We need a rail grab for our 5 to 8 t excavators: an attachment under the quick coupler that picks up a length of railway rail hydraulically and lays it down again. Our track crews sling rails with chains now, with a man beside the load, and I want him out of there. Our own workshop will build about 25 a year for the depots, so it has to suit small batches and hand repair. Aim for A$9,000 each, including bought parts and outside work.

It lifts 750 kg, and we'll proof load it at 1,500 kg. Rails are AS 1085.1, 41 to 60 kg/m: heads 63 to 70 mm wide, webs 13 to 17 mm. Hold the rail at points at least 2.2 m apart so it stays level, but keep the whole thing under 3 m long and 210 kg. The coupler takes two 45 mm pins at 310 mm centres, with 165 mm clear between the ears. The driver lands it by eye, so allow 30 mm of error either way across the rail.

The machines have one two-way auxiliary service: 180 bar working, 210 at most, about 24 L/min, with ISO 16028 size 10 flat-face couplings. There's no spare electrical circuit. At each holding point I want at least 5,600 N m of closing moment at 180 bar, and everything shut within 3 seconds. A burst hose must not drop the rail. It lives outdoors in rain, mud and ballast, and should last 100,000 grips before the frame needs repair.

**Design reasoning**

**What the rail and the carrier ask for**

The load is 750 × 9.81 = 7.4 kN, or 3.7 kN at each of two holding points. At proof load it is 7.4 kN each. That is small beside the grip: 5,600 N m on a jaw some 190 mm long is nearly 30 kN. The rail's weight therefore sizes the beam, and the hydraulics size the jaws, pins and towers. I design those for 180 bar in service and check them at 210.

**One beam, two separate clamps**

The rail hangs parallel under a square hollow beam, with the hitch at its middle and a clamp at each end. The clamps sit at 2,500 mm centres, between the 2.2 m wanted and the 3 m allowed.

One central cylinder could turn both jaws through a shaft. At 5,600 N m, a 60 mm shaft twists about 4 degrees over each 1.25 m half, which is 12 mm at the jaw's lip, and 2.5 m of it weighs 55 kg. One cylinder per clamp avoids both, and each jaw closes on its own piece of rail.

The beam is 100 × 100 × 5 in S355. From hitch face to clamp is about 1,150 mm, so proof load gives 7,358 × 1,150 / 53,400 = 158 MPa. An 80 × 80 × 5 section would see about 257 MPa, only 1.4 below the yield of 355. I want at least 1.5 in a welded beam.

**Hanging the rail by its head**

A fixed jaw under the beam has a notch 35 mm deep for one side of the head. A hook swings in from the other side. Both lips lie under the head, and the web is pinched between flat faces, so the lift doesn't depend on friction.

Open, the lips are 155 mm apart. A 70 mm head leaves 85 mm there. The hitch's legs leave it less: 132 mm from leg to fixed lip, so 62 mm, or 31 mm either way. The hook then swings 46 degrees to lie flat on a 15 mm web. Full travel is 48 degrees and leaves about 5 mm, so a 13 mm web is still gripped.

**Pushing to shut, with a 63 mm bore**

The cylinder stands rod upward between the jaw's lever and a tower on the beam. Extending it shuts the jaw, so the full piston area grips: 18 × π/4 × 63² = 56.1 kN. The line of force passes 134 mm from the pivot on a 15 mm web and 130 mm at full stroke. That gives 7.5 and 7.3 kN m before friction.

- Pulling to shut with the same 40 mm rod leaves 33.5 kN and 4.5 kN m, which is too little.
- A 50 mm bore pushes 35.3 kN and gives 4.7 kN m, also too little.
- An 80 mm bore grips harder, but two of them need 3.3 s for the stroke at 24 L/min. The 63 mm bore needs 2.0 s.

The stroke is 130 mm and the closed length 502 mm between pins. That length sets the tower's height. The rod is far from buckling: π²EI/L² is about 650 kN against 65.5 kN at 210 bar.

**The tower is the hard-worked piece**

With a rail gripped, the cylinder leans about 30 degrees and pushes the tower's top sideways with 28.5 kN. At the beam's top, 486 mm lower, that is 13.9 kN m.

Each tower has two 16 mm plates, 80 mm apart. A hollow section of 80 × 50 × 5 closes its back and ties the plates together against knocks along the beam.

Tapered slots in the plates would save about 8.5 kg in all and leave legs of about 38 mm. If a jaw stalled at mid-stroke at 210 bar, I estimate that the slot's head would see 324 MPa against 355, even with the hollow section behind it. That is a factor of 1.1 where I ask 1.5 of the beam, and a tower that gives way can drop the rail. The plates are therefore solid, and bend there at about 35,800 × 132 / 82,000 = 58 MPa. At the beam's top they would see 35,800 × 486 / 114,000 = 153 MPa with no help from the hollow section, and the cylinder's pull adds 12. That is a factor of 2.1.

**Jaws that meet ballast**

The fixed cheeks (16 mm) and the hook (40 mm) are 450 HB wear plate, because they land in ballast and rub on rail. The lever is 25 mm S355, welded right through to the hook's back.

At 180 bar the pivot carries about 83 kN. On a 35 mm pin with 35 mm of bush length that is 68 MPa, which suits greased phosphor bronze. The tail pin has less room: 56,100 / (25 × 21) = 107 MPa. Its bushes are case-hardened steel. Both joints have a grease nipple that feeds the gap between two bushes.

**Keeping hold when a hose bursts**

A valve mounted on the beam would leave a hose between it and the piston. I put a counterbalance cartridge in the steel block that forms the cylinder's base, so no hose lies beyond it. It is set to 270 bar with a 3:1 pilot. Even if a clamp's whole 3.7 kN hung on the hook's lip, 73 mm from the pivot, the piston would need only about 6 bar to hold it. The circuit has no electrics.

**Oil along the beam**

Four straight 12 × 1.5 tubes run in clamps on the cylinder side. Two short hoses cross over through windows in the hitch's legs. Each cylinder has two hoses that bend as it swings; I estimate a least bend radius of 77 mm against 65 allowed. All hoses wear spiral guard, and the couplings park in tubes on the hitch.

**Made from plate, bar and section**

At 25 a year and A$9,000, a pattern or die has too few parts to pay for it. The frame is laser-cut plate and sawn section. Openings of 101.6 mm let the plates slide over a beam that is 99 to 101 mm across. The hook is flame cut. Pins, glands and pistons are turned, and valve blocks are milled. Cartridges, seals, fittings, hoses and circlips are catalogue items.

Welding moves holes, so the tower, cheek and ear holes are reamed in line afterwards. The barrel is finish bored and honed after its block is welded on. Shim packs on the pivot and top pins take up the rolling tolerance of the plate.

**Building and servicing it**

1. Slide the hitch plates and webs onto the beam, fit the hitch pins and weld.
2. Slide on each tower with its cheeks, weld, cap the beam, ream and paint.
3. Weld levers to hooks, bore them and press in the bushes.
4. Weld the cylinder bodies, hone and flush them, then fit rod, piston and gland as one set.
5. Pin the jaws first and the cylinders second, then fit tubes and hoses.
6. Grease, bleed and proof load.

A cylinder comes out after removing two pins and two hoses. The gland unscrews with a hook spanner.

**Check against the brief**

- 750 kg lift: met by calculation, at 79 MPa in the beam against 355. 1,500 kg proof: to be tested; the beam sees 158 MPa.
- Rail range: to be tested. Heads and webs fit, but I estimate that the fixed nose has only some 3 mm to spare between head and foot of the 41 kg rail. Try it on a real section first. If it fouls, the nose must be shortened.
- Holding points: met, 2,500 mm apart.
- Length: met, 2,648 mm over the heads of the top pins.
- Mass: first unit to be weighed. I estimate about 197 kg, which is only 6% under the limit. My own aim was 170 kg, which it misses by 16%. If the unit is over 210, the hitch plates must be cut lighter.
- Coupler: met, with 45 mm pins at 310 mm and 165 mm clear.
- Landing error: met, 31 mm either way with the widest head, aimed midway between hitch leg and fixed lip.
- Closing moment: met, at least 7.3 kN m at 180 bar before friction.
- Closing time: met, 2.0 s at 24 L/min.
- Carrier's service and couplings: met, with one two-way circuit, size 10 plugs, no electrics and no part rated under 300 bar.
- Burst hose: provided for by the valve in each cylinder's base; to be tested under load.
- Man beside the load: not needed for slinging, as the jaws are worked from the cab; the driver's view of both is to be tested.
- 100,000 grips: to be tested. I estimate 119,000 at 180 bar, set by the weld toe where the cheek leaves the tower. The tower plates alone would see 28,500 × 464 / 112,000 = 118 MPa there, and the cylinder's pull adds 10. In fatigue class 50 that gives 2,000,000 × (50 / 128)³ grips. At 210 bar on every grip it falls to about 75,000, so the tower plates must be widened there unless the service stays at 180. That toe is ground smooth, which I don't count, and must be inspected in service.
- Outdoor use: paint, zinc plating, grease and wipers serve it; to be proved in service.
- A$9,000: not costed; it must be priced before any is built. Cut plate, standard section and catalogue hydraulics serve it.

The frame's thinnest margin so far is the life of the cheek's weld toe: an estimated 119,000 grips against the 100,000 asked. The other doubt is the rear section's notch round the beam, where I estimate about 200 MPa at 210 bar. I would put strain gauges at that weld toe and at this notch on the first unit. The notch's life in grips must be worked out before release. The valve cavity follows no named standard, so the chosen cartridge's drawing must be checked before any block is cut.

design.py (build123d, millimetres) builds the pieces and their assembly, and ends with product, the parts list, where each made piece names the folder of its shop programs. Its other words: bodies: what moves as one, the first standing still; joins: how the copies of a body hold; joints: a tree, each at 0 in the pose drawn; stops: copies that meet at the end of a range; loops: pins that close a linkage; order: each copy with the way it comes from, and how far; show: about six seconds of the product at work; stands: false if it is held, hung or bolted down; mounted: what a wall, door or bench holds; part_of: the larger machine; in_place: wound, tied or threaded where it sits; carries: the load of its use; yearly: how many are made in a year; spec: the ratings, loads, sizes and flows of such a product; drives: what moves each axis; tools: tool points with their payload. Part 1 of 2:

FILE: design.py
"""For 5 to 8 t excavators: a beam with a two-pin hitch and two hydraulic clamps.

The beam runs along Y, with the cylinders on its -X side. Plates are drawn in XY about the
beam's middle, the swinging jaw about its pivot, and round pieces along Z.
"""
from math import acos, atan2, cos, degrees, dist, hypot, pi, radians, sin, tan

from build123d import *


# Beam
JAW_CENTRES = 2500
BEAM, BEAM_WALL, BEAM_R, BEAM_LENGTH = 100, 5, 12, 2626
BEAM_Z = 230  # its middle, above the tips of the fixed jaws
BEAM_PLAY, OPENING_R = 1.6, 8  # the plates pass over hollow section to AS/NZS 1163 or EN 10219: 99 to 101 across, corners from R8
WELD_GAP, LEAD_IN = 0.3, 0.5  # the welds are drawn without their beads
CAP, CAP_R, CAP_T = 94, 9, 6
VENT_D = 6  # under the hitch

# Hitch for a pin-grabber coupler: pins of 45 at 310 centres, 165 between the ears
HITCH_PIN_D, HITCH_CENTRES, HITCH_GAP = 45, 310, 165
HITCH_PLAY, HITCH_CHAMFER, HITCH_STUB = 0.1, 2, 19  # the pins are welded round their stubs only, so the coupler finds clean faces
HITCH_T, HITCH_RISE, HITCH_EAR_R, HITCH_TOP = 16, 167, 58, 188
HITCH_NECK, HITCH_SHOULDER = (-172, 98), (182, 104)
LEG_OUT, LEG_IN, LEG_KNEE, LEG_SOLE, LEG_ARCH, LEG_CHAMFER = -261, -200, -63, -163, -102, 13
HEEL_FRONT, HEEL_BACK, HEEL_TOP, HEEL_R = -14, 60, -102, 22
WINDOW = [(-158, 60), (-224, -48), (-80, -48), (-80, 60)]
CORNER_R = 8
HITCH_WEB_H, HITCH_WEB_T, HITCH_WEB_X = 50, 12, 30  # on the beam's top
HITCH_DRAIN_R = 20  # the webs' lower corners are coped, so rain runs out past the hitch plates' welds
CARRIER, CARRIER_T, CARRIER_RISE = (144, 102), 6, 123
DATA_PLATE, DATA_PLATE_T, DATA_PLATE_RISE = (126, 76), 1, 126
DOCK_D, DOCK_WALL, DOCK_L, DOCK_AT = 48.3, 3.2, 42, (94, 23)

# Tower and fixed jaw
TOP_PIN, PIVOT = (0, 536), (-155, 10)
TOWER_T, TOWER_R, TOWER_FOOT, TOWER_FOOT_R = 16, 58, 77, 20
CHEEK_T, CHEEK_GAP, LUG_R = 16, 48, 62
CHEEK_BACK = 33  # where it ends above the beam, short of the tower web
NOTCH_MOUTH, NOTCH_TOP, NOTCH_BACK, NOTCH_FLOOR = (-130, -95), -102, -33, -148  # for AS 1085.1 rail of 41 to 60 kg/m: head 63 to 70 wide, web 13 to 17
LIP_X, LIP_TOP, LIP_FOOT, TIP_X, CHEEK_HEEL = -68, -159, -206, -45, -148  # lip and point fit between head and foot of the 41 kg rail
BRIDGE_T, JAW_BACK_T, JAW_BACK_L = 20, 6, 120
TOWER_WEB_DEPTH, TOWER_WEB_WALL, TOWER_WEB_R, TOWER_WEB_L, TOWER_WEB_X = 50, 5, 10, 420, 35  # hollow section 80 x 50 x 5
TOWER_WEB_TAIL, TOWER_WEB_NOTCH, TOWER_WEB_NOTCH_R = 100, 16, 5  # notched round the beam, its back runs on down behind it
TOWER_WEB_LEAN = 1.53  # degrees, close to the lean of the plates' rear edges
TOWER_CAP, TOWER_CAP_R, TOWER_CAP_T = (46, 76), 8, 4
TOWER_GAP = CHEEK_GAP + 2 * CHEEK_T
TOWER_WIDTH = TOWER_GAP + 2 * TOWER_T
CHEEK_TOP = PIVOT[1] + LUG_R

# Swinging jaw, from its pivot
HOOK_T, HOOK_BOSS_R = 40, 58
HOOK_BACK, HOOK_BELLY, HOOK_TIP = (-124, -59), (-141, -128), (-104, -202)
HOOK_LIP, HOOK_NOTCH, HOOK_THROAT = (-68, -167), (-89, -139), (-55, -85)  # the face from lip to tip lies flat on a web of 15
HOOK_THROAT_ANGLE, HOOK_TIP_R = -75, 3
TAIL, LEVER_T, LEVER_R, LEVER_TOE = (-123, 108), 25, 46, (-133, -100)
LEVER_HEEL, LEVER_HEEL_R = (-64, 42), 20  # the pulled edge runs out on the hook's boss
ROOT_FACE = 2  # left between the two 45 degree bevels of the lever's seam

# Pins and bearings
PIVOT_D, TOP_PIN_D, PIN_D, PIN_PLAY, PIN_CHAMFER = 35, 30, 25, 0.15, 1
PIN_THREAD, PIN_PITCH, PIN_RELIEF_D, PIN_RELIEF_W = 24, 2, 21, 4
PIVOT_HEAD_AF, TOP_HEAD_AF, PIN_HEAD_T, PIN_ROOT_R = 41, 38, 18, 0.5
PIVOT_END_L, TOP_THREAD_L = 9, 32
TOP_PILOT_L, PILOT_PLAY = 3.5, 0.3  # a plain land centres the nut's washer on the shoulder
PIN_FLOAT = 0.5  # left along a pin, so nothing draws its plates together
SHIM_PACK, PIVOT_PACK_D, TOP_PACK_D = 2.5, 45, 42  # DIN 988 rings, stacked from 0 to 4 high: plate of 16 is rolled 15.4 to 17.3 thick
WASHER_T, PIVOT_WASHER_D, TOP_WASHER_D, HEAD_PLAY, RING_PLAY = 4, 64, 56, 0.6, 0.5
NUT_AF, LOCKNUT_T = 36, 24  # DIN 985, M24 x 2
PIVOT_GROOVE_D, PIVOT_GROOVE_W, PIVOT_CLIP = 33, 1.6, (1.5, 3.9, 5.6, 2.5)  # DIN 471, 35: thickness, back, lug and eye
PIVOT_SEAT_D, PIVOT_FLANGE_D, PIVOT_BUSH_L, PIVOT_PRESS = 45, 58, 17.5, 0.07
TAIL_SEAT_D, TAIL_FLANGE_D, TAIL_BUSH_L, TAIL_PRESS = 32, 40, 10.5, 0.05
PIVOT_FLANGE_T, TAIL_FLANGE_T, SHIM_T = 3.5, 2, 1
FLANGE_SINK, FLANGE_PLAY = 1, 2  # the flanges lie on spot faces, so the width over them is a machined one
SPACER_D, SPACER_L = 42, 8.5
TAIL_PIN_L, CLIP_Y = 76, 31.5  # the circlips clear ears of the thickest plate
CLIP_GROOVE_D, CLIP_GROOVE_W, TAIL_CLIP = 23.9, 1.3, (1.2, 3, 4.4, 2)  # DIN 471, 25
NIPPLE_THREAD, NIPPLE_TAP_L, GREASE_D, GREASE_END = 6, 8, 5, 10  # DIN 71412 A, M6
PIVOT_NIPPLE_ANGLE, TAIL_NIPPLE_ANGLE = 25, 180  # the first is greased from above with the jaw shut

# Cylinder 63/40, from its tail pin: Z along the rod, -X away from the tower
BORE, ROD_D, STROKE = 63, 40, 130
BARREL_D, BARREL_L = 76, 264
FOOT_LAND, FOOT_BEVEL_H, BACKING_H, BACKING_PLAY = 1, 6, 3, 0.2  # the foot is bevelled, and a spigot on the block backs the weld's root
FOOT_RELIEF_D, FOOT_RELIEF_L = 64, 18  # the hone runs out here
PORT_RELIEF_D, PORT_RELIEF_W = 65, 8  # the piston's seal passes clear of the port's edge
RAMP_ANGLE = 20  # of the cones that lead a seal into a bore
EAR_T, EAR_R, EAR_ROOT, FORK_GAP = 16, 29, 33, 28
BLOCK_X, BLOCK_Y, BLOCK_Z, BLOCK_T, BLOCK_R, BLOCK_EDGE_R = (-48, 58), (-48, 66), 55, 40, 10, 3
OPEN_PORT_X, SHUT_PORT_X, GALLERY_D, OIL_D = -23, 8, 8, 7
PORT_THREAD, PORT_PITCH, PORT_TAP_L, PORT_DRILL, PORT_DRILL_L = 16.662, 1.337, 15, 15.25, 18  # ISO 1179, G3/8
PORT_SPOT_D, SPOT_DEPTH, PORT_STUB_L = 26, 1, 12
VALVE_Y, VALVE_THREAD, VALVE_PITCH, VALVE_TAP_L, VALVE_SPOT_D = 8, 20, 1.5, 16, 30
CAVITY = [(18.5, 31), (17.5, 61), (16, 77)]  # pilot, inlet and load steps: diameter and depth; the cartridge maker's drawing rules
PILOT_UNDERCUT_D, PILOT_UNDERCUT_W = 23, 10  # carries the opening gallery round the cartridge
VALVE_PLAY, VALVE_CORD, VALVE_RINGS = 0.05, 1.5, [(15.2, -42), (13.7, -65)]  # groove diameter and middle
VALVE_RING_W, VALVE_BACKUP_T = 2.2, 1  # each O-ring lies between two backup rings
RISER_X = 25  # from the cavity's nose up to the piston
TUBE_D, TUBE_WALL, TRANSFER_R, TRANSFER_ANGLE, TUBE_SOCKET = 12, 2, 60, 128, 2
PORT_Z, PORT_BLOCK_W, PORT_BLOCK_H = 313, 24, 26
GLAND_THREAD, GLAND_PITCH, GLAND_THREAD_L, GLAND_L = 68, 1.5, 17, 40
GLAND_FLANGE_T, SPANNER_D, SPANNER_DEPTH, SPANNER_ANGLE = 12, 6, 6, 105
GLAND_PLAY, BAND_PLAY, ROD_PLAY, GLAND_RELIEF_D, GLAND_RELIEF_W = 0.1, 0.1, 0.4, 65.6, 3
BARREL_RELIEF_D, BARREL_RELIEF, BARREL_LEAD = 68.4, (18, 22), (66, 27)  # from the mouth
WIPER = (50, 7)  # seat diameter and depth
ROD_SEAL_GROOVE = (48, -9, 7)  # diameter, lower flank and width
ROD_BAND_GROOVE = (45, -32, 15)
GLAND_RING_GROOVE, GLAND_CORD, BACKUP_T = (58.2, -35.5, 5.5), 3, 1.3
PISTON_D, PISTON_L, PISTON_BORE, PISTON_NOSE_D = 62.5, 44, 25, 52
PISTON_SEAL_GROOVE, EXPANDER_CORD, SEAL_RING_BORE = (52, 19.7, 4.6), 3.5, 57.6
PISTON_BAND_GROOVES = [(58, 5, 9.7), (58, 29.3, 9.7)]
BAND_GAP, BACKUP_GAP = 2.5, 1  # at the split of a guide band and of a backup ring; a band's stays open in hot oil
ROD_TAIL_L, SPIGOT_PLAY, SPIGOT_GROOVE, SPIGOT_CORD = 28, 0.05, (21, 46, 3.4), 2.5
ROD_THREAD, ROD_PITCH, ROD_THREAD_L, ROD_RELIEF_D = 27, 2, 38, 24
ROD_DOG_D, ROD_DOG_L = 23, 12  # a plain end for the set screw to bear on
ROD_KEY_AF, ROD_KEY_L, ROD_KEY_DRILL, ROD_KEY_DRILL_L = 12, 15, 12.3, 20  # a hexagon key holds the rod through the fork's mouth
FORK_Z, FORK_W, FORK_ARM, FORK_SLOT_Z, FORK_SLOT_R = 380, 62, 54, 58, 8
FORK_NECK, FORK_BOSS, FORK_BELLY = (42, 26), (52, 31), (88, 68)  # diameter, and height above the rod's shoulder
FORK_TAP_L, SET_SCREW_Z, SET_SCREW_D, SET_SCREW_L = 54, 44, 8, 20
KEEPER_D, KEEPER_AT = 5, (-23, 11)

# Lines on the beam: 12 mm tube with DIN 2353 fittings, M18 x 1.5
LINE_PITCH, LINE_WALL = 34, 1.5
STUD_THREAD, STUD_PITCH, STUD_L, STUD_SOCKET, FITTING_BORE = 18, 1.5, 11, 7, 8
FITTING_ARM, FITTING_AF, UNION_ARM, UNION_AF = 24, 17, 14, 19
TUBE_NUT_AF, TUBE_NUT_GRIP, TUBE_NUT_NOSE = 22, 9, 6
ADAPTER_L, STUD_ELBOW_RISE = 19, 34
FERRULE_D, FERRULE_L, HOSE_END_L, STEM_BORE = 21, 32, 54, 7
HOSE_BORE, HOSE_GRIP = 9.5, 24
SWEEP_RISE, SWEEP_REACH, SWEEP_R = 33, 72, 18
JUNCTION_Y, UPPER_ELBOW_Y, LOWER_ELBOW_Y, CLAMP_YS = 278, 1066, 1112, (-930, -362, 362, 930)
CLAMP_L, CLAMP_W, CLAMP_HALF_T, CLAMP_SPLIT, CLAMP_BASE_T, CLAMP_COVER_T = 54, 30, 16, 1, 6, 3
CLAMP_BOLT_D, CLAMP_BOLT_L = 8, 40
HOSE_D, GUARD_D, GUARD_T, GUARD_PITCH, GUARD_STRIP = 19, 22, 1.6, 18, 15
TIE_W, TIE_T, TIE_HEAD, TIE_AT = 4.8, 1.3, (8, 6), 0.18  # so far along the upper crossover hose
COUPLING_D, COUPLING_L, DUST_CAP_L, DUST_CAP_FLOOR = 19.7, 70, 20, 2  # ISO 16028 size 10

# Ways of the hoses: x, y and height above the beam's middle; on an arch, y is a share of the way between its ends
SHUT_SUPPLY_LOOP = [(-72, -280, 165), (-12, -303, 236), (94, -352, 229), (180, -378, 144), (187, -348, 52), (132, -258, 13)]
OPEN_SUPPLY_LOOP = [(-124, 282, 150), (-88, 312, 260), (0, 352, 274), (92, 352, 182), (116, 325, 92), (102, 255, 33)]
CROSSOVER = [(-112, 100, 15), (-135, 0, 13), (-115, -105, 15)]
SHUT_ARCH = [(-160, 0.05, 320), (-112, 0.3, 364), (-48, 0.75, 362), (-15, 1.1, 305), (-26, 1.25, 240), (-57, 1.15, 165)]
OPEN_ARCH = [(-196, 0.05, 330), (-145, 0.2, 384), (-75, 0.45, 390), (-18, 0.75, 322), (-20, 0.95, 240), (-54, 1, 145)]
HOSE_SPLAY = 8

# Ratings
PAYLOAD_KG, WORKING_BAR, MOST_BAR, GRIP_NM = 750, 180, 210, 5600  # the least grip; on a rail's web the linkage gives 7500
ON_RAIL = 124  # the stroke at which a web of 15 is gripped


def polar(radius, angle, centre=(0, 0)):
    return centre[0] + radius * cos(radians(angle)), centre[1] + radius * sin(radians(angle))


def tangent(point, centre, radius, side):
    """Where a line from a point touches a circle; side 1 lies anticlockwise of the point."""
    bearing = degrees(atan2(point[1] - centre[1], point[0] - centre[0]))
    return polar(radius, bearing + side * degrees(acos(radius / dist(point, centre))), centre)


def ramp(wide, narrow):
    """The length of the cone that leads a seal from one diameter to the other."""
    return (wide - narrow) / 2 / tan(radians(RAMP_ANGLE))


def corner_angle(a, b, opposite):
    return degrees(acos((a * a + b * b - opposite * opposite) / (2 * a * b)))


# The linkage, drawn with the jaws open and the cylinders drawn in
TAIL_PIN = (PIVOT[0] + TAIL[0], PIVOT[1] + TAIL[1])
RAM_L, LEVER_L, TOWER_L = dist(TAIL_PIN, TOP_PIN), hypot(*TAIL), dist(PIVOT, TOP_PIN)
RAM_LEAN = degrees(atan2(TOP_PIN[0] - TAIL_PIN[0], TOP_PIN[1] - TAIL_PIN[1]))
JAW_SWING = corner_angle(LEVER_L, TOWER_L, RAM_L + STROKE) - corner_angle(LEVER_L, TOWER_L, RAM_L)  # 48: the jaws go from 155 apart to 5, so a rail's web ends the stroke

# Sizes that follow from those above
PIVOT_GRIP = TOWER_GAP + SHIM_PACK + PIN_FLOAT
TOP_GRIP = TOWER_WIDTH + SHIM_PACK + PIN_FLOAT
TOP_RELIEF_Z = TOP_GRIP + TOP_PILOT_L
BARREL_Z = BLOCK_Z + BLOCK_T
GLAND_Z = BARREL_Z + BARREL_L
ROD_Z = BARREL_Z + BACKING_H
PISTON_Z = ROD_Z + ROD_TAIL_L
PISTON_OVERALL = GLAND_Z - GLAND_L - STROKE - PISTON_Z
ROD_SHOULDERS = (ROD_TAIL_L + PISTON_L, FORK_Z - ROD_Z)
ROD_L = ROD_SHOULDERS[1] + ROD_THREAD_L + ROD_DOG_L
ROD_NECK = ROD_TAIL_L + PIN_RELIEF_W + 1
FORK_EYE_Z = RAM_L - FORK_Z
FORK_BELLY_R = (((FORK_BELLY[0] - FORK_BOSS[0]) / 2) ** 2 + (FORK_BELLY[1] - FORK_BOSS[1]) ** 2) / (FORK_BELLY[0] - FORK_BOSS[0])
TRANSFER_AT = polar(TRANSFER_R, TRANSFER_ANGLE)
TRANSFER_Z = BLOCK_Z + BLOCK_T - TUBE_SOCKET
TRANSFER_L = PORT_Z - PORT_BLOCK_H / 2 + TUBE_SOCKET - TRANSFER_Z
HITCH_PINS = [(side * HITCH_CENTRES / 2, HITCH_RISE) for side in (-1, 1)]
HITCH_FACE = HITCH_GAP / 2 + HITCH_T
HITCH_PIN_L = 2 * (HITCH_FACE + HITCH_STUB)
BRIDGE = (CHEEK_GAP, LIP_TOP - LIP_FOOT - 4)
JAW_SLOPE = degrees(atan2(BEAM_Z + CHEEK_HEEL, BEAM / 2 - TIP_X))
LEVER_BEVEL = (LEVER_T - ROOT_FACE) / 2
LINE_X = -(BEAM / 2 + CLAMP_BASE_T + CLAMP_HALF_T + CLAMP_SPLIT / 2)
LINE_START = JUNCTION_Y + FITTING_ARM - STUD_SOCKET
UPPER_LINE_L = UPPER_ELBOW_Y - FITTING_ARM + STUD_SOCKET - LINE_START
LOWER_LINE_L = LOWER_ELBOW_Y - FITTING_ARM + STUD_SOCKET - LINE_START
UPPER_Z, LOWER_Z = BEAM_Z + LINE_PITCH / 2, BEAM_Z - LINE_PITCH / 2

ON_FLOOR = (Align.CENTER, Align.CENTER, Align.MIN)


# Features that several pieces share

def turned(*profile, mode=Mode.ADD):
    """Revolves a profile of (diameter, z) corners about Z."""
    with BuildSketch(Plane.XZ) as section:
        Polygon(*[(d / 2, z) for d, z in profile], align=None)
    revolve(section.sketch, Axis.Z, mode=mode)


def ring(inside, outside, z, width, mode=Mode.ADD):
    turned((inside, z), (outside, z), (outside, z + width), (inside, z + width), mode=mode)


def hexagon(flats, z, height):
    """A spanner hexagon with its corners turned off at 30 degrees."""
    with BuildPart(mode=Mode.PRIVATE) as head:
        with BuildSketch(Plane.XY.offset(z)):
            RegularPolygon(flats / 2, 6, major_radius=False)
        extrude(amount=height)
        drop = 0.1 * flats * tan(radians(30))
        turned((0, z), (flats, z), (1.2 * flats, z + drop), (1.2 * flats, z + height - drop), (flats, z + height), (0, z + height), mode=Mode.INTERSECT)
    return head.part


def drilling(at, along, *steps):
    """The room left by stepped tools, each (diameter, depth); the last one is a drill with a 140 degree point."""
    corners, above = [(0, -2)], -2
    for d, depth in steps:
        corners += [(d, above), (d, depth)]
        above = depth
    with BuildPart(mode=Mode.PRIVATE) as room:
        turned(*corners, (0, above + steps[-1][0] / 2 * tan(radians(20))))
    return Plane(at, z_dir=along) * room.part


def pin_bore(at, d, thickness):
    """A bored hole through a plate, with a lead-in at each face."""
    half, mouth = thickness / 2, d + 2 * LEAD_IN
    with BuildPart(mode=Mode.PRIVATE) as room:
        turned((0, -half), (mouth, -half), (d, LEAD_IN - half), (d, half - LEAD_IN), (mouth, half), (0, half))
    return Pos(*at) * room.part


def bush_bore(at, d, flange, thickness):
    """A bored seat for two bushes, with a spot face for each flange."""
    floor = thickness / 2 - FLANGE_SINK
    with BuildPart(mode=Mode.PRIVATE) as room:
        add(pin_bore((0, 0), d, 2 * floor))
        for z in (floor, -thickness / 2):
            ring(0, flange + FLANGE_PLAY, z, FLANGE_SINK)
    return Pos(*at) * room.part


def hex_socket(flats, top, depth):
    with BuildSketch(Plane.XY.offset(top)) as socket:
        RegularPolygon(flats / 2, 6, major_radius=False)
    extrude(socket.sketch, -depth, mode=Mode.SUBTRACT)


def flat_bar(size, thickness, radius=0):
    with BuildPart() as bar:
        Box(*size, thickness)
        if radius:
            fillet(bar.edges().filter_by(Axis.Z), radius)
    return bar.part


def sleeve(inside, outside, length, edge=0):
    with BuildPart() as tube:
        ring(inside, outside, 0, length)
        if edge:
            chamfer(tube.edges().filter_by(GeomType.CIRCLE), edge)
    return tube.part


def corners_at(sketch, *points):
    return [sketch.vertices().sort_by_distance((*point, 0))[0] for point in points]


def beam_opening():
    """A plate slides on with play, and is tacked against the beam's top and its cylinder side."""
    with BuildSketch(mode=Mode.PRIVATE) as opening:
        with Locations((BEAM_PLAY / 2, -BEAM_PLAY / 2)):
            RectangleRounded(BEAM + BEAM_PLAY, BEAM + BEAM_PLAY, OPENING_R)
    return opening.sketch


# The welded frame

def make_beam():
    with BuildPart() as beam:
        with BuildSketch():
            RectangleRounded(BEAM, BEAM, BEAM_R)
            RectangleRounded(BEAM - 2 * BEAM_WALL, BEAM - 2 * BEAM_WALL, BEAM_R - BEAM_WALL, mode=Mode.SUBTRACT)
        extrude(amount=BEAM_LENGTH / 2, both=True)
        with BuildSketch(Plane.XZ):
            Circle(VENT_D / 2)
        extrude(amount=BEAM, mode=Mode.SUBTRACT)
    return beam.part


def make_end_cap():
    return flat_bar((CAP, CAP), CAP_T, CAP_R)


def make_hitch_plate():
    ear = HITCH_CENTRES / 2
    shoulder = tangent(HITCH_SHOULDER, (ear, HITCH_RISE), HITCH_EAR_R, 1)
    heel = [(HEEL_FRONT, LEG_SOLE), (HEEL_BACK, LEG_SOLE)]
    leg = [HITCH_NECK, (LEG_OUT, LEG_KNEE), (LEG_OUT, LEG_SOLE + LEG_CHAMFER), (LEG_OUT + LEG_CHAMFER, LEG_SOLE),
           (LEG_IN - LEG_CHAMFER, LEG_SOLE), (LEG_IN, LEG_SOLE + LEG_CHAMFER), (LEG_IN, LEG_ARCH), (HEEL_FRONT, LEG_ARCH)]
    with BuildPart() as plate:
        with BuildSketch() as outline:
            Polygon((-ear, HITCH_TOP), tangent(HITCH_NECK, (-ear, HITCH_RISE), HITCH_EAR_R, -1), *leg, *heel,
                    (HEEL_BACK, HEEL_TOP), HITCH_SHOULDER, shoulder, (ear, HITCH_TOP), align=None)
            with Locations(*HITCH_PINS):
                Circle(HITCH_EAR_R)
            fillet(corners_at(outline, *leg[1:]), CORNER_R)
            saddles = [(side * (ear - HITCH_EAR_R), HITCH_TOP) for side in (-1, 1)]
            fillet(corners_at(outline, *heel, *saddles, HITCH_NECK, HITCH_SHOULDER, (HEEL_BACK, HEEL_TOP)), HEEL_R)
            Polygon(*WINDOW, align=None, mode=Mode.SUBTRACT)
            fillet(corners_at(outline, *WINDOW), CORNER_R)
            add(beam_opening(), mode=Mode.SUBTRACT)
        extrude(amount=HITCH_T / 2, both=True)
        add([pin_bore(at, HITCH_PIN_D + HITCH_PLAY, HITCH_T) for at in HITCH_PINS], mode=Mode.SUBTRACT)
    return plate.part


def make_hitch_web():
    """Its edge toward +Y stands on the beam, between the two drains."""
    with BuildPart() as web:
        with BuildSketch():
            Rectangle(HITCH_GAP, HITCH_WEB_H)
            with Locations(*[(side * HITCH_GAP / 2, HITCH_WEB_H / 2) for side in (-1, 1)]):
                Circle(HITCH_DRAIN_R, mode=Mode.SUBTRACT)
        extrude(amount=HITCH_WEB_T / 2, both=True)
    return web.part


def make_hitch_pin():
    with BuildPart() as pin:
        Cylinder(HITCH_PIN_D / 2, HITCH_PIN_L, align=ON_FLOOR)
        chamfer(pin.edges().filter_by(GeomType.CIRCLE), HITCH_CHAMFER)
    return pin.part


def make_plate_carrier():
    return flat_bar(CARRIER, CARRIER_T, CORNER_R)


def make_data_plate():
    return flat_bar(DATA_PLATE, DATA_PLATE_T, 2)


def make_hose_dock():
    return sleeve(DOCK_D - 2 * DOCK_WALL, DOCK_D, DOCK_L)


def make_tower_plate():
    feet = [(-TOWER_FOOT, -TOWER_FOOT), (TOWER_FOOT, -TOWER_FOOT)]
    with BuildPart() as plate:
        with BuildSketch() as outline:
            with BuildLine():
                sides = Polyline(tangent(feet[0], TOP_PIN, TOWER_R, -1), *feet, tangent(feet[1], TOP_PIN, TOWER_R, 1))
                ThreePointArc(sides @ 1, polar(TOWER_R, 90, TOP_PIN), sides @ 0)
            make_face()
            fillet(corners_at(outline, *feet), TOWER_FOOT_R)
            add(beam_opening(), mode=Mode.SUBTRACT)
        extrude(amount=TOWER_T / 2, both=True)
        add(pin_bore(TOP_PIN, TOP_PIN_D, TOWER_T), mode=Mode.SUBTRACT)
    return plate.part


def make_tower_web():
    """Closes the tower's back and ties its two plates together against knocks along the beam."""
    with BuildPart() as web:
        with BuildSketch(Plane.XY.offset(-TOWER_WEB_TAIL)):
            RectangleRounded(TOWER_WEB_DEPTH, TOWER_GAP, TOWER_WEB_R)
            offset(amount=-TOWER_WEB_WALL, mode=Mode.SUBTRACT)
        extrude(amount=TOWER_WEB_TAIL + TOWER_WEB_L)
        with BuildSketch(Plane.XZ):
            with Locations((TOWER_WEB_NOTCH - TOWER_WEB_DEPTH / 2, 0)):
                RectangleRounded(TOWER_WEB_DEPTH, 2 * TOWER_WEB_TAIL, TOWER_WEB_NOTCH_R, align=Align.MAX)
        extrude(amount=TOWER_GAP, both=True, mode=Mode.SUBTRACT)
    return web.part


def make_tower_cap():
    return flat_bar(TOWER_CAP, TOWER_CAP_T, TOWER_CAP_R)


def make_cheek():
    """One side of the fixed jaw: the pivot's lug, the notch for the rail's head and the point that finds the rail."""
    notch = [NOTCH_MOUTH, (NOTCH_BACK, NOTCH_TOP), (NOTCH_BACK, NOTCH_FLOOR), (LIP_X, LIP_TOP)]
    with BuildPart() as cheek:
        with BuildSketch() as outline:
            with BuildLine():
                edge = Polyline(tangent(NOTCH_MOUTH, PIVOT, LUG_R, -1), *notch, (LIP_X, LIP_FOOT), (TIP_X, -BEAM_Z),
                                (BEAM / 2, CHEEK_HEEL), (BEAM / 2, 0), (CHEEK_BACK, 0), (CHEEK_BACK, CHEEK_TOP), (PIVOT[0], CHEEK_TOP))
                ThreePointArc(edge @ 1, polar(LUG_R, 180, PIVOT), edge @ 0)
            make_face()
            fillet(corners_at(outline, *notch), CORNER_R)
            with Locations((0, 0), (BEAM / 2, 0)):
                add(beam_opening(), mode=Mode.SUBTRACT)
        extrude(amount=CHEEK_T / 2, both=True)
        add(pin_bore(PIVOT, PIVOT_D, CHEEK_T), mode=Mode.SUBTRACT)
    return cheek.part


def make_jaw_bridge():
    return flat_bar(BRIDGE, BRIDGE_T)


def make_jaw_back():
    return flat_bar((CHEEK_GAP, JAW_BACK_L), JAW_BACK_T)


# The swinging jaw, its pins and its bearings

def hook_outline():
    back, throat = tangent(HOOK_BACK, (0, 0), HOOK_BOSS_R, -1), polar(HOOK_BOSS_R, HOOK_THROAT_ANGLE)
    with BuildSketch(mode=Mode.PRIVATE) as outline:
        with BuildLine():
            Line(back, HOOK_BACK)
            ThreePointArc(HOOK_BACK, HOOK_BELLY, HOOK_TIP)
            Polyline(HOOK_TIP, HOOK_LIP, HOOK_NOTCH)
            ThreePointArc(HOOK_NOTCH, HOOK_THROAT, throat)
            ThreePointArc(throat, (HOOK_BOSS_R, 0), back)
        make_face()
        fillet(corners_at(outline, HOOK_LIP, HOOK_NOTCH), CORNER_R)
        fillet(corners_at(outline, HOOK_TIP), HOOK_TIP_R)
    return outline.sketch


def lever_seam():
    """The hook's back, from its tip to the top of its boss."""
    with BuildLine(mode=Mode.PRIVATE) as seam:
        ThreePointArc(HOOK_TIP, HOOK_BELLY, HOOK_BACK)
        back = Line(HOOK_BACK, tangent(HOOK_BACK, (0, 0), HOOK_BOSS_R, -1))
        RadiusArc(back @ 1, (0, HOOK_BOSS_R), HOOK_BOSS_R)
    return Wire(seam.edges())


def grease_way(radius, angle):
    return drilling((*polar(radius, angle), 0), (*polar(-1, angle), 0), (NIPPLE_THREAD, NIPPLE_TAP_L), (GREASE_D, radius - GREASE_END))


def make_hook():
    with BuildPart() as hook:
        extrude(hook_outline(), HOOK_T / 2, both=True)
        add(bush_bore((0, 0), PIVOT_SEAT_D, PIVOT_FLANGE_D, HOOK_T), mode=Mode.SUBTRACT)
        add(grease_way(HOOK_BOSS_R, PIVOT_NIPPLE_ANGLE), mode=Mode.SUBTRACT)
    return hook.part


def lever_outline():
    with BuildSketch(mode=Mode.PRIVATE) as outline:
        with BuildLine():
            sides = Polyline(tangent(LEVER_TOE, TAIL, LEVER_R, -1), LEVER_TOE, (0, LEVER_HEEL[1]), LEVER_HEEL, tangent(LEVER_HEEL, TAIL, LEVER_R, 1))
            ThreePointArc(sides @ 1, polar(LEVER_R, 90, TAIL), sides @ 0)
        make_face()
        fillet(corners_at(outline, LEVER_HEEL), LEVER_HEEL_R)
        add(hook_outline(), mode=Mode.SUBTRACT)
    return outline.sketch


def make_lever():
    """Its seam is bevelled from both faces, for a weld right through."""
    seam, root = lever_seam(), ROOT_FACE / 4
    with BuildPart() as lever:
        extrude(lever_outline(), LEVER_T / 2, both=True)
        for side in (-1, 1):
            with BuildSketch(Plane(seam @ 0, x_dir=(0, 0, 1), z_dir=-(seam % 0))):
                Polygon(*[(side * z, z - ROOT_FACE / 2) for z in (root, LEVER_T)], (side * LEVER_T, -root), align=None)
            sweep(path=seam, transition=Transition.RIGHT, mode=Mode.SUBTRACT)  # the weld fills these grooves and is not drawn
        add(bush_bore(TAIL, TAIL_SEAT_D, TAIL_FLANGE_D, LEVER_T), mode=Mode.SUBTRACT)
        with Locations(TAIL):
            add(grease_way(LEVER_R, TAIL_NIPPLE_ANGLE), mode=Mode.SUBTRACT)
    return lever.part


def flanged_bush(bore, d, length, flange, flange_t):
    """The flange's outer face lies at z = 0. The gap between a pair is the groove that leads grease all round the pin."""
    end = flange_t + length
    with BuildPart() as bush:
        turned((bore + 1, 0), (flange, 0), (flange, flange_t), (d, flange_t), (d, end - 1), (d - 1, end),
               (bore + 1, end), (bore, end - 0.5), (bore, 0.5))
        fillet(bush.edges().sort_by_distance((0, d / 2, flange_t))[0], PIN_ROOT_R)
    return bush.part


def make_pivot_bush():
    return flanged_bush(PIVOT_D, PIVOT_SEAT_D + PIVOT_PRESS, PIVOT_BUSH_L, PIVOT_FLANGE_D, PIVOT_FLANGE_T)


def make_tail_bush():
    return flanged_bush(PIN_D, TAIL_SEAT_D + TAIL_PRESS, TAIL_BUSH_L, TAIL_FLANGE_D, TAIL_FLANGE_T)


def headed_pin(d, flats, *end):
    """The head bears at z = 0 and the shank points up, to an end of (diameter, z) corners."""
    shank = d - PIN_PLAY
    with BuildPart(mode=Mode.PRIVATE) as pin:
        add(hexagon(flats, -PIN_HEAD_T, PIN_HEAD_T))
        turned((0, 0), (shank, 0), (shank, end[0][1] - PIN_CHAMFER), *end, (0, end[-1][1]))
        fillet(pin.edges().sort_by_distance((0, shank / 2, 0))[0], PIN_ROOT_R)
    return pin.part


def make_pivot_pin():
    with BuildPart() as pin:
        add(headed_pin(PIVOT_D, PIVOT_HEAD_AF, (PIVOT_D - 2 * PIN_CHAMFER, PIVOT_GRIP + PIVOT_END_L)))
        ring(PIVOT_GROOVE_D, PIVOT_D, PIVOT_GRIP, PIVOT_GROOVE_W, Mode.SUBTRACT)
    return pin.part


def make_top_pin():
    """Its locknut clamps the washer on the shank's shoulder with 200 N m."""
    end = TOP_GRIP + TOP_THREAD_L
    with BuildPart() as pin:
        add(headed_pin(TOP_PIN_D, TOP_HEAD_AF, (TOP_PIN_D - 1, TOP_GRIP), (PIN_THREAD, TOP_GRIP), (PIN_THREAD, end - 1.5), (PIN_THREAD - 3, end)))
        ring(PIN_RELIEF_D, TOP_PIN_D, TOP_RELIEF_Z, PIN_RELIEF_W, Mode.SUBTRACT)
    return pin.part


def make_tail_pin():
    with BuildPart() as pin:
        Cylinder((PIN_D - PIN_PLAY) / 2, TAIL_PIN_L)
        chamfer(pin.edges().filter_by(GeomType.CIRCLE), PIN_CHAMFER)
        for z in (CLIP_Y, -CLIP_Y - CLIP_GROOVE_W):
            ring(CLIP_GROOVE_D, PIN_D, z, CLIP_GROOVE_W, Mode.SUBTRACT)
    return pin.part


def head_washer(d, flats):
    """Welded to the plate round a pin's head, which it keeps from turning."""
    with BuildPart() as washer:
        with BuildSketch():
            Circle(d / 2)
            RegularPolygon((flats + HEAD_PLAY) / 2, 6, major_radius=False, mode=Mode.SUBTRACT)
        extrude(amount=WASHER_T)
    return washer.part


def make_pivot_washer():
    return head_washer(PIVOT_WASHER_D, PIVOT_HEAD_AF)


def make_top_washer():
    return head_washer(TOP_WASHER_D, TOP_HEAD_AF)


def make_nut_washer():
    return sleeve(PIN_THREAD + PILOT_PLAY, TOP_WASHER_D, WASHER_T)


def make_shim():
    return sleeve(PIVOT_D + RING_PLAY, PIVOT_WASHER_D, SHIM_T)


def make_spacer():
    return sleeve(TOP_PIN_D + RING_PLAY, SPACER_D, SPACER_L, 0.5)


# The cylinder

def block_outline():
    front, *others = [(x, y) for x in BLOCK_X for y in BLOCK_Y]
    with BuildSketch(mode=Mode.PRIVATE) as outline:
        with Locations(front):
            Rectangle(BLOCK_X[1] - BLOCK_X[0], BLOCK_Y[1] - BLOCK_Y[0], align=Align.MIN)
        fillet(corners_at(outline, front), BLOCK_R)
        fillet(corners_at(outline, *others), BLOCK_EDGE_R)
    return outline.sketch


def make_valve_block():
    """The cylinder's base. Both galleries run right through and cross the holding valve's cavity:
    the opening one pilots the valve and feeds the transfer tube, the shutting one feeds the piston through the valve."""
    middle = BLOCK_T / 2
    with BuildPart() as block:
        extrude(block_outline(), BLOCK_T)
        ring(0, FOOT_RELIEF_D - BACKING_PLAY, BLOCK_T, BACKING_H)
        chamfer(block.edges().sort_by(Axis.Z)[-1], LEAD_IN)
        with Locations((*TRANSFER_AT, BLOCK_T)):
            Hole(TUBE_D / 2 + WELD_GAP / 2, TUBE_SOCKET)
        for x in (OPEN_PORT_X, SHUT_PORT_X):
            for y, inward in zip(BLOCK_Y, (1, -1)):
                add(drilling((x, y, middle), (0, inward, 0), (PORT_SPOT_D, SPOT_DEPTH), (PORT_THREAD, PORT_TAP_L), (PORT_DRILL, PORT_DRILL_L)), mode=Mode.SUBTRACT)
                add(drilling((x, y, middle), (0, inward, 0), (GALLERY_D, abs(VALVE_Y - y))), mode=Mode.SUBTRACT)
        add(Plane((BLOCK_X[0], VALVE_Y, middle), z_dir=(1, 0, 0)) * valve_cavity(), mode=Mode.SUBTRACT)
        add(drilling((RISER_X, VALVE_Y, BLOCK_T + BACKING_H), (0, 0, -1), (OIL_D, middle + BACKING_H)), mode=Mode.SUBTRACT)
        add(drilling(*transfer_drilling()), mode=Mode.SUBTRACT)
    return block.part


def valve_cavity():
    """The cartridge's room, along Z from the block's face. A cone leads each O-ring into its bore."""
    with BuildPart(mode=Mode.PRIVATE) as room:
        add(drilling((0, 0, 0), (0, 0, 1), (VALVE_SPOT_D, SPOT_DEPTH), (VALVE_THREAD, VALVE_TAP_L), *CAVITY))
        for (wide, depth), (narrow, _) in zip(CAVITY, CAVITY[1:]):
            turned((0, depth), (wide, depth), (narrow, depth + ramp(wide, narrow)), (0, depth + ramp(wide, narrow)))
        ring(0, PILOT_UNDERCUT_D, OPEN_PORT_X - BLOCK_X[0] - PILOT_UNDERCUT_W / 2, PILOT_UNDERCUT_W)
    return room.part


def transfer_drilling():
    """From the transfer tube's socket, slanting down into the opening gallery."""
    mouth = Vector(*TRANSFER_AT, BLOCK_T - TUBE_SOCKET)
    run = Vector(OPEN_PORT_X, TRANSFER_AT[1], BLOCK_T / 2) - mouth
    return mouth - run.normalized() * 3, run.normalized(), (OIL_D, run.length + 3)


def make_base_ear():
    roots = [(EAR_ROOT, BLOCK_Z), (-EAR_ROOT, BLOCK_Z)]
    with BuildPart() as ear:
        with BuildSketch():
            with BuildLine():
                sides = Polyline(tangent(roots[0], (0, 0), EAR_R, -1), *roots, tangent(roots[1], (0, 0), EAR_R, 1))
                ThreePointArc(sides @ 1, (0, -EAR_R), sides @ 0)
            make_face()
        extrude(amount=EAR_T / 2, both=True)
        add(pin_bore((0, 0), PIN_D, EAR_T), mode=Mode.SUBTRACT)
    return ear.part


def make_barrel():
    top, port = BARREL_L, PORT_Z - BARREL_Z
    low, high, slope = port - PORT_RELIEF_W / 2, port + PORT_RELIEF_W / 2, ramp(PORT_RELIEF_D, BORE)
    with BuildPart() as barrel:
        turned((FOOT_RELIEF_D, 0), (FOOT_RELIEF_D + 2 * FOOT_LAND, 0), (BARREL_D, FOOT_BEVEL_H), (BARREL_D, top - 0.5), (BARREL_D - 1, top), (GLAND_THREAD, top),
               (GLAND_THREAD, top - BARREL_RELIEF[1]), (BARREL_LEAD[0], top - BARREL_RELIEF[1]), (BORE, top - BARREL_LEAD[1]),
               (BORE, high + slope), (PORT_RELIEF_D, high), (PORT_RELIEF_D, low), (BORE, low - slope),
               (BORE, FOOT_RELIEF_L + ramp(FOOT_RELIEF_D, BORE)), (FOOT_RELIEF_D, FOOT_RELIEF_L))
        ring(BORE, BARREL_RELIEF_D, top - BARREL_RELIEF[1], BARREL_RELIEF[1] - BARREL_RELIEF[0], Mode.SUBTRACT)
        with BuildSketch(Plane.YZ):
            with Locations((0, port)):
                Circle(OIL_D / 2)
        extrude(amount=BARREL_D, mode=Mode.SUBTRACT)
    return barrel.part


def port_block_outline():
    with BuildSketch(mode=Mode.PRIVATE) as outline:
        with Locations((TRANSFER_R / 2, 0)):
            SlotCenterToCenter(TRANSFER_R, PORT_BLOCK_W)
        Circle(BARREL_D / 2, mode=Mode.SUBTRACT)
    return outline.sketch


def make_port_block():
    """Sits on the barrel, whose axis is Z, and turns the transfer tube's oil into the rod side."""
    with BuildPart() as block:
        extrude(port_block_outline(), PORT_BLOCK_H / 2, both=True)
        add(drilling((TRANSFER_R, 0, -PORT_BLOCK_H / 2), (0, 0, 1), (TUBE_D + WELD_GAP, TUBE_SOCKET), (GALLERY_D, PORT_BLOCK_H / 2 + 4)), mode=Mode.SUBTRACT)
        add(drilling((BARREL_D / 2, 0, 0), (1, 0, 0), (OIL_D, TRANSFER_R - BARREL_D / 2)), mode=Mode.SUBTRACT)
    return block.part


def make_transfer_tube():
    return sleeve(TUBE_D - 2 * TUBE_WALL, TUBE_D, TRANSFER_L)


def make_gland():
    """The flange bears on the barrel at z = 0."""
    bore, spigot, top = ROD_D + ROD_PLAY, BORE - GLAND_PLAY, GLAND_FLANGE_T
    with BuildPart() as gland:
        turned((bore + 1, -GLAND_L), (spigot - 1.5, -GLAND_L), (spigot, 2 - GLAND_L), (spigot, -GLAND_THREAD_L),
               (GLAND_THREAD - 2, -GLAND_THREAD_L), (GLAND_THREAD, 1 - GLAND_THREAD_L), (GLAND_THREAD, 0), (BARREL_D - 1, 0), (BARREL_D, 0.5),
               (BARREL_D, top - 1), (BARREL_D - 2, top), (WIPER[0] + 1, top), (WIPER[0], top - 0.5), (WIPER[0], top - WIPER[1]),
               (bore, top - WIPER[1]), (bore, 0.5 - GLAND_L))
        ring(GLAND_RELIEF_D, GLAND_THREAD + 1, -GLAND_RELIEF_W, GLAND_RELIEF_W, Mode.SUBTRACT)
        ring(GLAND_RING_GROOVE[0], BORE, *GLAND_RING_GROOVE[1:], Mode.SUBTRACT)
        for groove in (ROD_SEAL_GROOVE, ROD_BAND_GROOVE):
            ring(ROD_D, *groove, Mode.SUBTRACT)
        for side in (-1, 1):
            add(drilling((side * BARREL_D / 2, 0, top / 2), (-side, 0, 0), (SPANNER_D, SPANNER_DEPTH)), mode=Mode.SUBTRACT)
    return gland.part


def make_piston():
    """Its nose meets the gland at full stroke, before the seals reach the rod-side port."""
    top, pocket = PISTON_OVERALL, ROD_D + ROD_PLAY
    with BuildPart() as piston:
        turned((PISTON_BORE, 0), (PISTON_D - 2, 0), (PISTON_D, 1), (PISTON_D, PISTON_L - 1), (PISTON_D - 2, PISTON_L), (PISTON_NOSE_D, PISTON_L),
               (PISTON_NOSE_D, top - 1), (PISTON_NOSE_D - 2, top), (pocket + 1, top), (pocket, top - 0.5), (pocket, PISTON_L),
               (PISTON_BORE + 2, PISTON_L), (PISTON_BORE, PISTON_L - 2))
        for d, z, width in (PISTON_SEAL_GROOVE, *PISTON_BAND_GROOVES):
            ring(d, BORE, z, width, Mode.SUBTRACT)
    return piston.part


def make_rod():
    (low, high), spigot = ROD_SHOULDERS, PISTON_BORE - SPIGOT_PLAY
    end = high + ROD_THREAD_L
    with BuildPart() as rod:
        turned((0, 0), (PIN_THREAD - 3, 0), (PIN_THREAD, 1.5), (PIN_THREAD, ROD_NECK), (spigot, ROD_NECK + 1), (spigot, low), (ROD_D - 3, low), (ROD_D, low + 4),
               (ROD_D, high - 1), (ROD_D - 1, high), (ROD_THREAD, high), (ROD_THREAD, end - 2), (ROD_DOG_D, end),
               (ROD_DOG_D, ROD_L - 1), (ROD_DOG_D - 2, ROD_L), (0, ROD_L))
        ring(PIN_RELIEF_D, ROD_D, ROD_NECK - PIN_RELIEF_W, PIN_RELIEF_W, Mode.SUBTRACT)
        ring(SPIGOT_GROOVE[0], ROD_D, *SPIGOT_GROOVE[1:], Mode.SUBTRACT)
        ring(ROD_RELIEF_D, ROD_D, high, PIN_RELIEF_W, Mode.SUBTRACT)
        hex_socket(ROD_KEY_AF, ROD_L, ROD_KEY_L)
        add(drilling((0, 0, ROD_L), (0, 0, -1), (ROD_KEY_DRILL, ROD_KEY_DRILL_L)), mode=Mode.SUBTRACT)
    return rod.part


def fork_outline():
    """The arms, seen along the pin."""
    with BuildSketch(mode=Mode.PRIVATE) as outline:
        Rectangle(FORK_ARM, FORK_EYE_Z, align=(Align.CENTER, Align.MIN))
        with Locations((0, FORK_EYE_Z)):
            Circle(FORK_W / 2)
        fillet(outline.vertices().filter_by_position(Axis.Y, 1, FORK_EYE_Z - 1), 30)
    return outline.sketch


def make_rod_fork():
    top = FORK_EYE_Z + FORK_W
    with BuildPart() as fork:
        with BuildSketch(Plane.XZ):
            with BuildLine():
                shank = Polyline((FORK_BELLY[0] / 2, FORK_BELLY[1]), (FORK_BELLY[0] / 2, top), (0, top), (0, 0), (FORK_NECK[0] / 2, 0),
                                 (FORK_NECK[0] / 2, FORK_NECK[1]), (FORK_BOSS[0] / 2, FORK_NECK[1]), (FORK_BOSS[0] / 2, FORK_BOSS[1]))
                RadiusArc(shank @ 1, shank @ 0, -FORK_BELLY_R)
            make_face()
        revolve(axis=Axis.Z)
        extrude(Plane.XZ * fork_outline(), FORK_W / 2, both=True, mode=Mode.INTERSECT)
        with BuildSketch(Plane.YZ):
            with Locations((0, FORK_SLOT_Z)):
                RectangleRounded(FORK_GAP, top, FORK_SLOT_R, align=(Align.CENTER, Align.MIN))
        extrude(amount=FORK_W, both=True, mode=Mode.SUBTRACT)
        with Locations(Location((0, 0, FORK_EYE_Z), (90, 0, 0))):
            add(pin_bore((0, 0), TOP_PIN_D, FORK_W), mode=Mode.SUBTRACT)
            with Locations(KEEPER_AT):
                Hole(KEEPER_D / 2)
        add(drilling((0, 0, 0), (0, 0, 1), (ROD_THREAD, FORK_TAP_L), (ROD_THREAD - ROD_PITCH, FORK_SLOT_Z + FORK_SLOT_R)), mode=Mode.SUBTRACT)
        add(drilling((-FORK_W / 2, 0, SET_SCREW_Z), (1, 0, 0), (SET_SCREW_D, FORK_W / 2)), mode=Mode.SUBTRACT)
    return fork.part


def make_upper_line():
    return sleeve(TUBE_D - 2 * LINE_WALL, TUBE_D, UPPER_LINE_L)


def make_lower_line():
    return sleeve(TUBE_D - 2 * LINE_WALL, TUBE_D, LOWER_LINE_L)


# Bought parts

def nut(flats, height, thread):
    with BuildPart() as body:
        add(hexagon(flats, 0, height))
        Hole(thread / 2)
    return body.part


def make_locknut():
    with BuildPart() as locknut:
        add(hexagon(NUT_AF, 0, LOCKNUT_T - 5))
        turned((0, 5), (NUT_AF - 2, 5), (NUT_AF - 2, LOCKNUT_T - 2), (NUT_AF - 6, LOCKNUT_T), (0, LOCKNUT_T))
        Hole(PIN_THREAD / 2)
    return locknut.part


def circlip(groove, thickness, back, lug, eye):
    offset, gap = back / 4, 2.4
    with BuildPart() as clip:
        with BuildSketch():
            with Locations((offset, 0)):
                Circle(groove / 2 + back - offset)
            with Locations(*[polar((groove + lug) / 2, 180 + side * degrees((lug + gap + 1) / (groove + lug))) for side in (-1, 1)]):
                Circle(0.6 * lug)
                Circle(eye / 2, mode=Mode.SUBTRACT)
            Circle(groove / 2, mode=Mode.SUBTRACT)
            Rectangle(groove, gap, align=(Align.MAX, Align.CENTER), mode=Mode.SUBTRACT)
        extrude(amount=thickness)
    return clip.part


def make_circlip():
    return circlip(CLIP_GROOVE_D, *TAIL_CLIP)


def make_pivot_circlip():
    return circlip(PIVOT_GROOVE_D, *PIVOT_CLIP)


def make_pivot_shim_pack():
    return sleeve(PIVOT_D + PIN_PLAY, PIVOT_PACK_D, SHIM_PACK)


def make_top_shim_pack():
    return sleeve(TOP_PIN_D + PIN_PLAY, TOP_PACK_D, SHIM_PACK)

def make_grease_nipple():
    with BuildPart() as nipple:
        add(hexagon(7, 0, 3))
        turned((0, -5.5), (NIPPLE_THREAD, -5.5), (NIPPLE_THREAD, 3.5), (4.6, 6), (6.5, 8), (6.5, 8.8), (3.6, 11), (0, 11))
    return nipple.part


def hex_screw(d, length):
    with BuildPart() as screw:
        add(hexagon(13, 0, 5.3))
        turned((0, 0), (d, 0), (d, 0.6 - length), (d - 1.2, -length), (0, -length))
    return screw.part


def make_set_screw():
    return hex_screw(SET_SCREW_D, SET_SCREW_L)


def o_ring(bore, cord):
    with BuildPart() as seal:
        Torus((bore + cord) / 2, cord / 2)
    return seal.part


def make_gland_ring():
    return o_ring(int(GLAND_RING_GROOVE[0]), GLAND_CORD)


def make_expander():
    return o_ring(PISTON_SEAL_GROOVE[0], EXPANDER_CORD)


def make_spigot_ring():
    return o_ring(SPIGOT_GROOVE[0], SPIGOT_CORD)


def split_ring(inside, outside, width, gap=BACKUP_GAP):
    with BuildPart() as band:
        ring(inside, outside, 0, width)
        Box(outside, gap, 3 * width, align=(Align.MIN, Align.CENTER, Align.CENTER), mode=Mode.SUBTRACT)
    return band.part


def make_backup_ring():
    return split_ring(GLAND_RING_GROOVE[0], BORE, BACKUP_T)


def make_piston_seal():
    return sleeve(SEAL_RING_BORE, BORE + 0.6, PISTON_SEAL_GROOVE[2] - 0.2, 0.3)


def make_piston_band():
    return split_ring(PISTON_BAND_GROOVES[0][0], BORE - BAND_PLAY, PISTON_BAND_GROOVES[0][2] - 0.2, BAND_GAP)


def make_rod_band():
    return split_ring(ROD_D + BAND_PLAY, ROD_BAND_GROOVE[0], ROD_BAND_GROOVE[2] - 0.2, BAND_GAP)


def make_rod_seal():
    """A U-cup; its lips, at z = 0, face the oil."""
    d, _, width = ROD_SEAL_GROOVE
    with BuildPart() as seal:
        turned((ROD_D, 0), (ROD_D + 2, 0), (ROD_D + 4, 2.5), (d - 2, 0), (d, 0), (d + 0.7, 0.8), (d, 3), (d, width - 0.7),
               (ROD_D, width - 0.7), (ROD_D, 3), (ROD_D - 0.7, 0.8))
    return seal.part


def make_wiper():
    d, depth = WIPER
    with BuildPart() as wiper:
        turned((ROD_D + 2, 0), (d + 0.4, 0), (d + 0.4, depth), (ROD_D + 5, depth), (ROD_D + 1.5, depth + 2.5), (ROD_D - 0.7, depth + 2.5), (ROD_D + 2, depth - 2))
    return wiper.part


def make_holding_valve():
    """Counterbalance cartridge, seated at z = 0. Oil enters by the cross hole and leaves by the nose."""
    # Poppet, spring and pilot piston are inside; the way is drawn open
    (_, pilot), (inlet_d, inlet), (load_d, _) = [(d - VALVE_PLAY, SPOT_DEPTH - depth) for d, depth in CAVITY]
    nose, waist, feed = inlet - 9, 13, BLOCK_X[0] + SPOT_DEPTH - SHUT_PORT_X
    with BuildPart() as valve:
        turned((0, feed + 4.5), (9, feed + 4.5), (9, nose), (load_d - 1, nose), (load_d, nose + 0.5), (load_d, inlet), (waist, inlet), (waist, feed + 6),
               (inlet_d, feed + 6), (inlet_d, pilot - 3), (waist, pilot - 3), (waist, -PORT_STUB_L), (VALVE_THREAD, -PORT_STUB_L), (VALVE_THREAD, 0),
               (25, 0), (25, 3), (9.5, 3), (9.5, 27), (8.5, 28), (0, 28))
        for d, z in VALVE_RINGS:
            ring(d, VALVE_THREAD, z - VALVE_RING_W / 2 - VALVE_BACKUP_T, VALVE_RING_W + 2 * VALVE_BACKUP_T, Mode.SUBTRACT)
        add(hexagon(22, 3, 11))
        add(hexagon(14, 14, 7))
        hex_socket(4, 28, 4)
        with Locations(Location((0, 0, feed), (90, 0, 0))):
            Hole(GALLERY_D / 2)
    return valve.part


def make_pilot_ring():
    return o_ring(VALVE_RINGS[0][0] - 0.2, VALVE_CORD)


def make_nose_ring():
    return o_ring(VALVE_RINGS[1][0] - 0.2, VALVE_CORD)


def make_pilot_backup():
    return split_ring(VALVE_RINGS[0][0], CAVITY[1][0], VALVE_BACKUP_T)


def make_nose_backup():
    return split_ring(VALVE_RINGS[1][0], CAVITY[2][0], VALVE_BACKUP_T)


def port_stub(bore):
    """G3/8 stud end with its sealing collar, seated at z = 0."""
    turned((bore, -PORT_STUB_L), (PORT_THREAD, -PORT_STUB_L), (PORT_THREAD, 0), (22, 0), (22, 2), (bore, 2))


def make_port_plug():
    with BuildPart() as plug:
        port_stub(0)
        turned((0, 2), (22, 2), (22, 3.5), (20, 4.5), (0, 4.5))
        hex_socket(8, 4.5, 6)
    return plug.part


def fitting_arm(length):
    """One arm of a tube fitting, along Z from the fitting's middle."""
    with BuildPart(mode=Mode.PRIVATE) as arm:
        turned((0, 0), (15, 0), (15, length - STUD_L), (STUD_THREAD, length - STUD_L), (STUD_THREAD, length),
               (TUBE_D, length), (TUBE_D, length - STUD_SOCKET), (0, length - STUD_SOCKET))
    return arm.part


def fitting(core, length, *ways):
    with BuildPart() as body:
        add(core)
        for way in ways:
            add(Plane((0, 0, 0), z_dir=way) * fitting_arm(length))
        for way in ways:
            add(Plane((0, 0, 0), z_dir=way) * Cylinder(FITTING_BORE / 2, length, align=ON_FLOOR, mode=Mode.PRIVATE), mode=Mode.SUBTRACT)
        if Vector(ways[0]).dot(Vector(ways[-1])) == 0:
            Box(*[FITTING_BORE + 1] * 3, mode=Mode.SUBTRACT)
    return body.part


def make_tee():
    return fitting(flat_bar((FITTING_AF, FITTING_AF), FITTING_AF, 2), FITTING_ARM, (1, 0, 0), (-1, 0, 0), (0, 0, 1))


def make_elbow():
    return fitting(flat_bar((FITTING_AF, FITTING_AF), FITTING_AF, 2), FITTING_ARM, (1, 0, 0), (0, 0, 1))


def make_union():
    return fitting(hexagon(UNION_AF, STUD_L - UNION_ARM, 2 * (UNION_ARM - STUD_L)), UNION_ARM, (0, 0, 1), (0, 0, -1))


def make_port_adapter():
    with BuildPart() as adapter:
        port_stub(0)
        add(hexagon(TUBE_NUT_AF, 2, ADAPTER_L - STUD_L - 2))
        add(fitting_arm(ADAPTER_L))
        Hole(FITTING_BORE / 2)
    return adapter.part


def make_stud_elbow():
    with BuildPart() as elbow:
        port_stub(0)
        add(hexagon(TUBE_NUT_AF, 2, 7))
        Cylinder(7.5, STUD_ELBOW_RISE - 6, align=ON_FLOOR)
        with Locations((0, 0, STUD_ELBOW_RISE)):
            add(fitting(flat_bar((FITTING_AF, FITTING_AF), FITTING_AF, 2), FITTING_ARM, (1, 0, 0)))
        add(drilling((0, 0, -PORT_STUB_L), (0, 0, 1), (FITTING_BORE + 1, PORT_STUB_L + STUD_ELBOW_RISE + 4.5)), mode=Mode.SUBTRACT)
    return elbow.part


def make_tube_nut():
    """With its cutting ring. The stud's end lies at z = 0."""
    with BuildPart() as body:
        add(nut(TUBE_NUT_AF, TUBE_NUT_GRIP + TUBE_NUT_NOSE, TUBE_D).moved(Pos(Z=-TUBE_NUT_GRIP)))
        ring(0, STUD_THREAD, -TUBE_NUT_GRIP, TUBE_NUT_GRIP, Mode.SUBTRACT)
    return body.part


def ferrule():
    """The crimped shell round its stem; the hose leaves it at z = 0."""
    with BuildPart(mode=Mode.PRIVATE) as shell:
        turned((STEM_BORE, -FERRULE_L), (FERRULE_D - 4, -FERRULE_L), (FERRULE_D, 3 - FERRULE_L), (FERRULE_D, 0), (HOSE_D, 0),
               (HOSE_D, -HOSE_GRIP), (HOSE_BORE, -HOSE_GRIP), (HOSE_BORE, -2), (STEM_BORE, -2))
    return shell.part


def make_hose_end():
    with BuildPart() as end:
        add(make_tube_nut())
        ring(STEM_BORE, TUBE_D, -STUD_SOCKET, STUD_SOCKET + HOSE_END_L - FERRULE_L)
        add(Pos(Z=HOSE_END_L) * ferrule())
    return end.part


def make_swept_end():
    with BuildPart() as end:
        add(make_tube_nut())
        with BuildLine(Plane.XZ):
            FilletPolyline((0, -STUD_SOCKET), (0, SWEEP_RISE), (SWEEP_REACH - FERRULE_L, SWEEP_RISE), radius=SWEEP_R)
        with BuildSketch(Plane.XY.offset(-STUD_SOCKET)):
            Circle(TUBE_D / 2)
            Circle(STEM_BORE / 2, mode=Mode.SUBTRACT)
        sweep()
        add(SWEPT_MOUTH * ferrule())
    return end.part


def make_coupling():
    """Flat-face plug to ISO 16028 size 10, crimped on its hose; its face lies at z = 0."""
    with BuildPart() as plug:
        turned((0, 0), (COUPLING_D - 2, 0), (COUPLING_D, 1), (COUPLING_D, 8), (COUPLING_D - 3, 9.5), (COUPLING_D - 3, 12), (COUPLING_D, 13.5), (COUPLING_D, 20), (0, 20))
        add(hexagon(24, 20, COUPLING_L - FERRULE_L - 20))
        add(Pos(Z=COUPLING_L) * ferrule())
        ring(0, STEM_BORE, 4, COUPLING_L, Mode.SUBTRACT)
    return plug.part


def make_dust_cap():
    with BuildPart() as cap:
        turned((0, 0), (DOCK_D - 2 * DOCK_WALL + 0.6, 0), (DOCK_D - 2 * DOCK_WALL + 0.6, DOCK_L), (36, DOCK_L), (36, DUST_CAP_L),
               (COUPLING_D - 0.6, DUST_CAP_L), (COUPLING_D - 0.6, DUST_CAP_FLOOR), (0, DUST_CAP_FLOOR))
    return cap.part


def make_clamp_base():
    with BuildPart() as base:
        Box(CLAMP_L + 2, CLAMP_W, CLAMP_BASE_T, align=ON_FLOOR)
        Cylinder(7, CLAMP_BASE_T + 7, align=ON_FLOOR)
        Hole(CLAMP_BOLT_D / 2)
    return base.part


def make_clamp_half():
    """The tubes' axes lie at z = 0."""
    with BuildPart() as half:
        with Locations((0, 0, CLAMP_SPLIT / 2)):
            Box(CLAMP_L, CLAMP_W, CLAMP_HALF_T, align=ON_FLOOR)
        fillet(half.edges().filter_by(Axis.Z), 2)
        Hole(7.3)
        with Locations(*[Location((side * LINE_PITCH / 2, 0, 0), (90, 0, 0)) for side in (-1, 1)]):
            Hole(TUBE_D / 2)
    return half.part
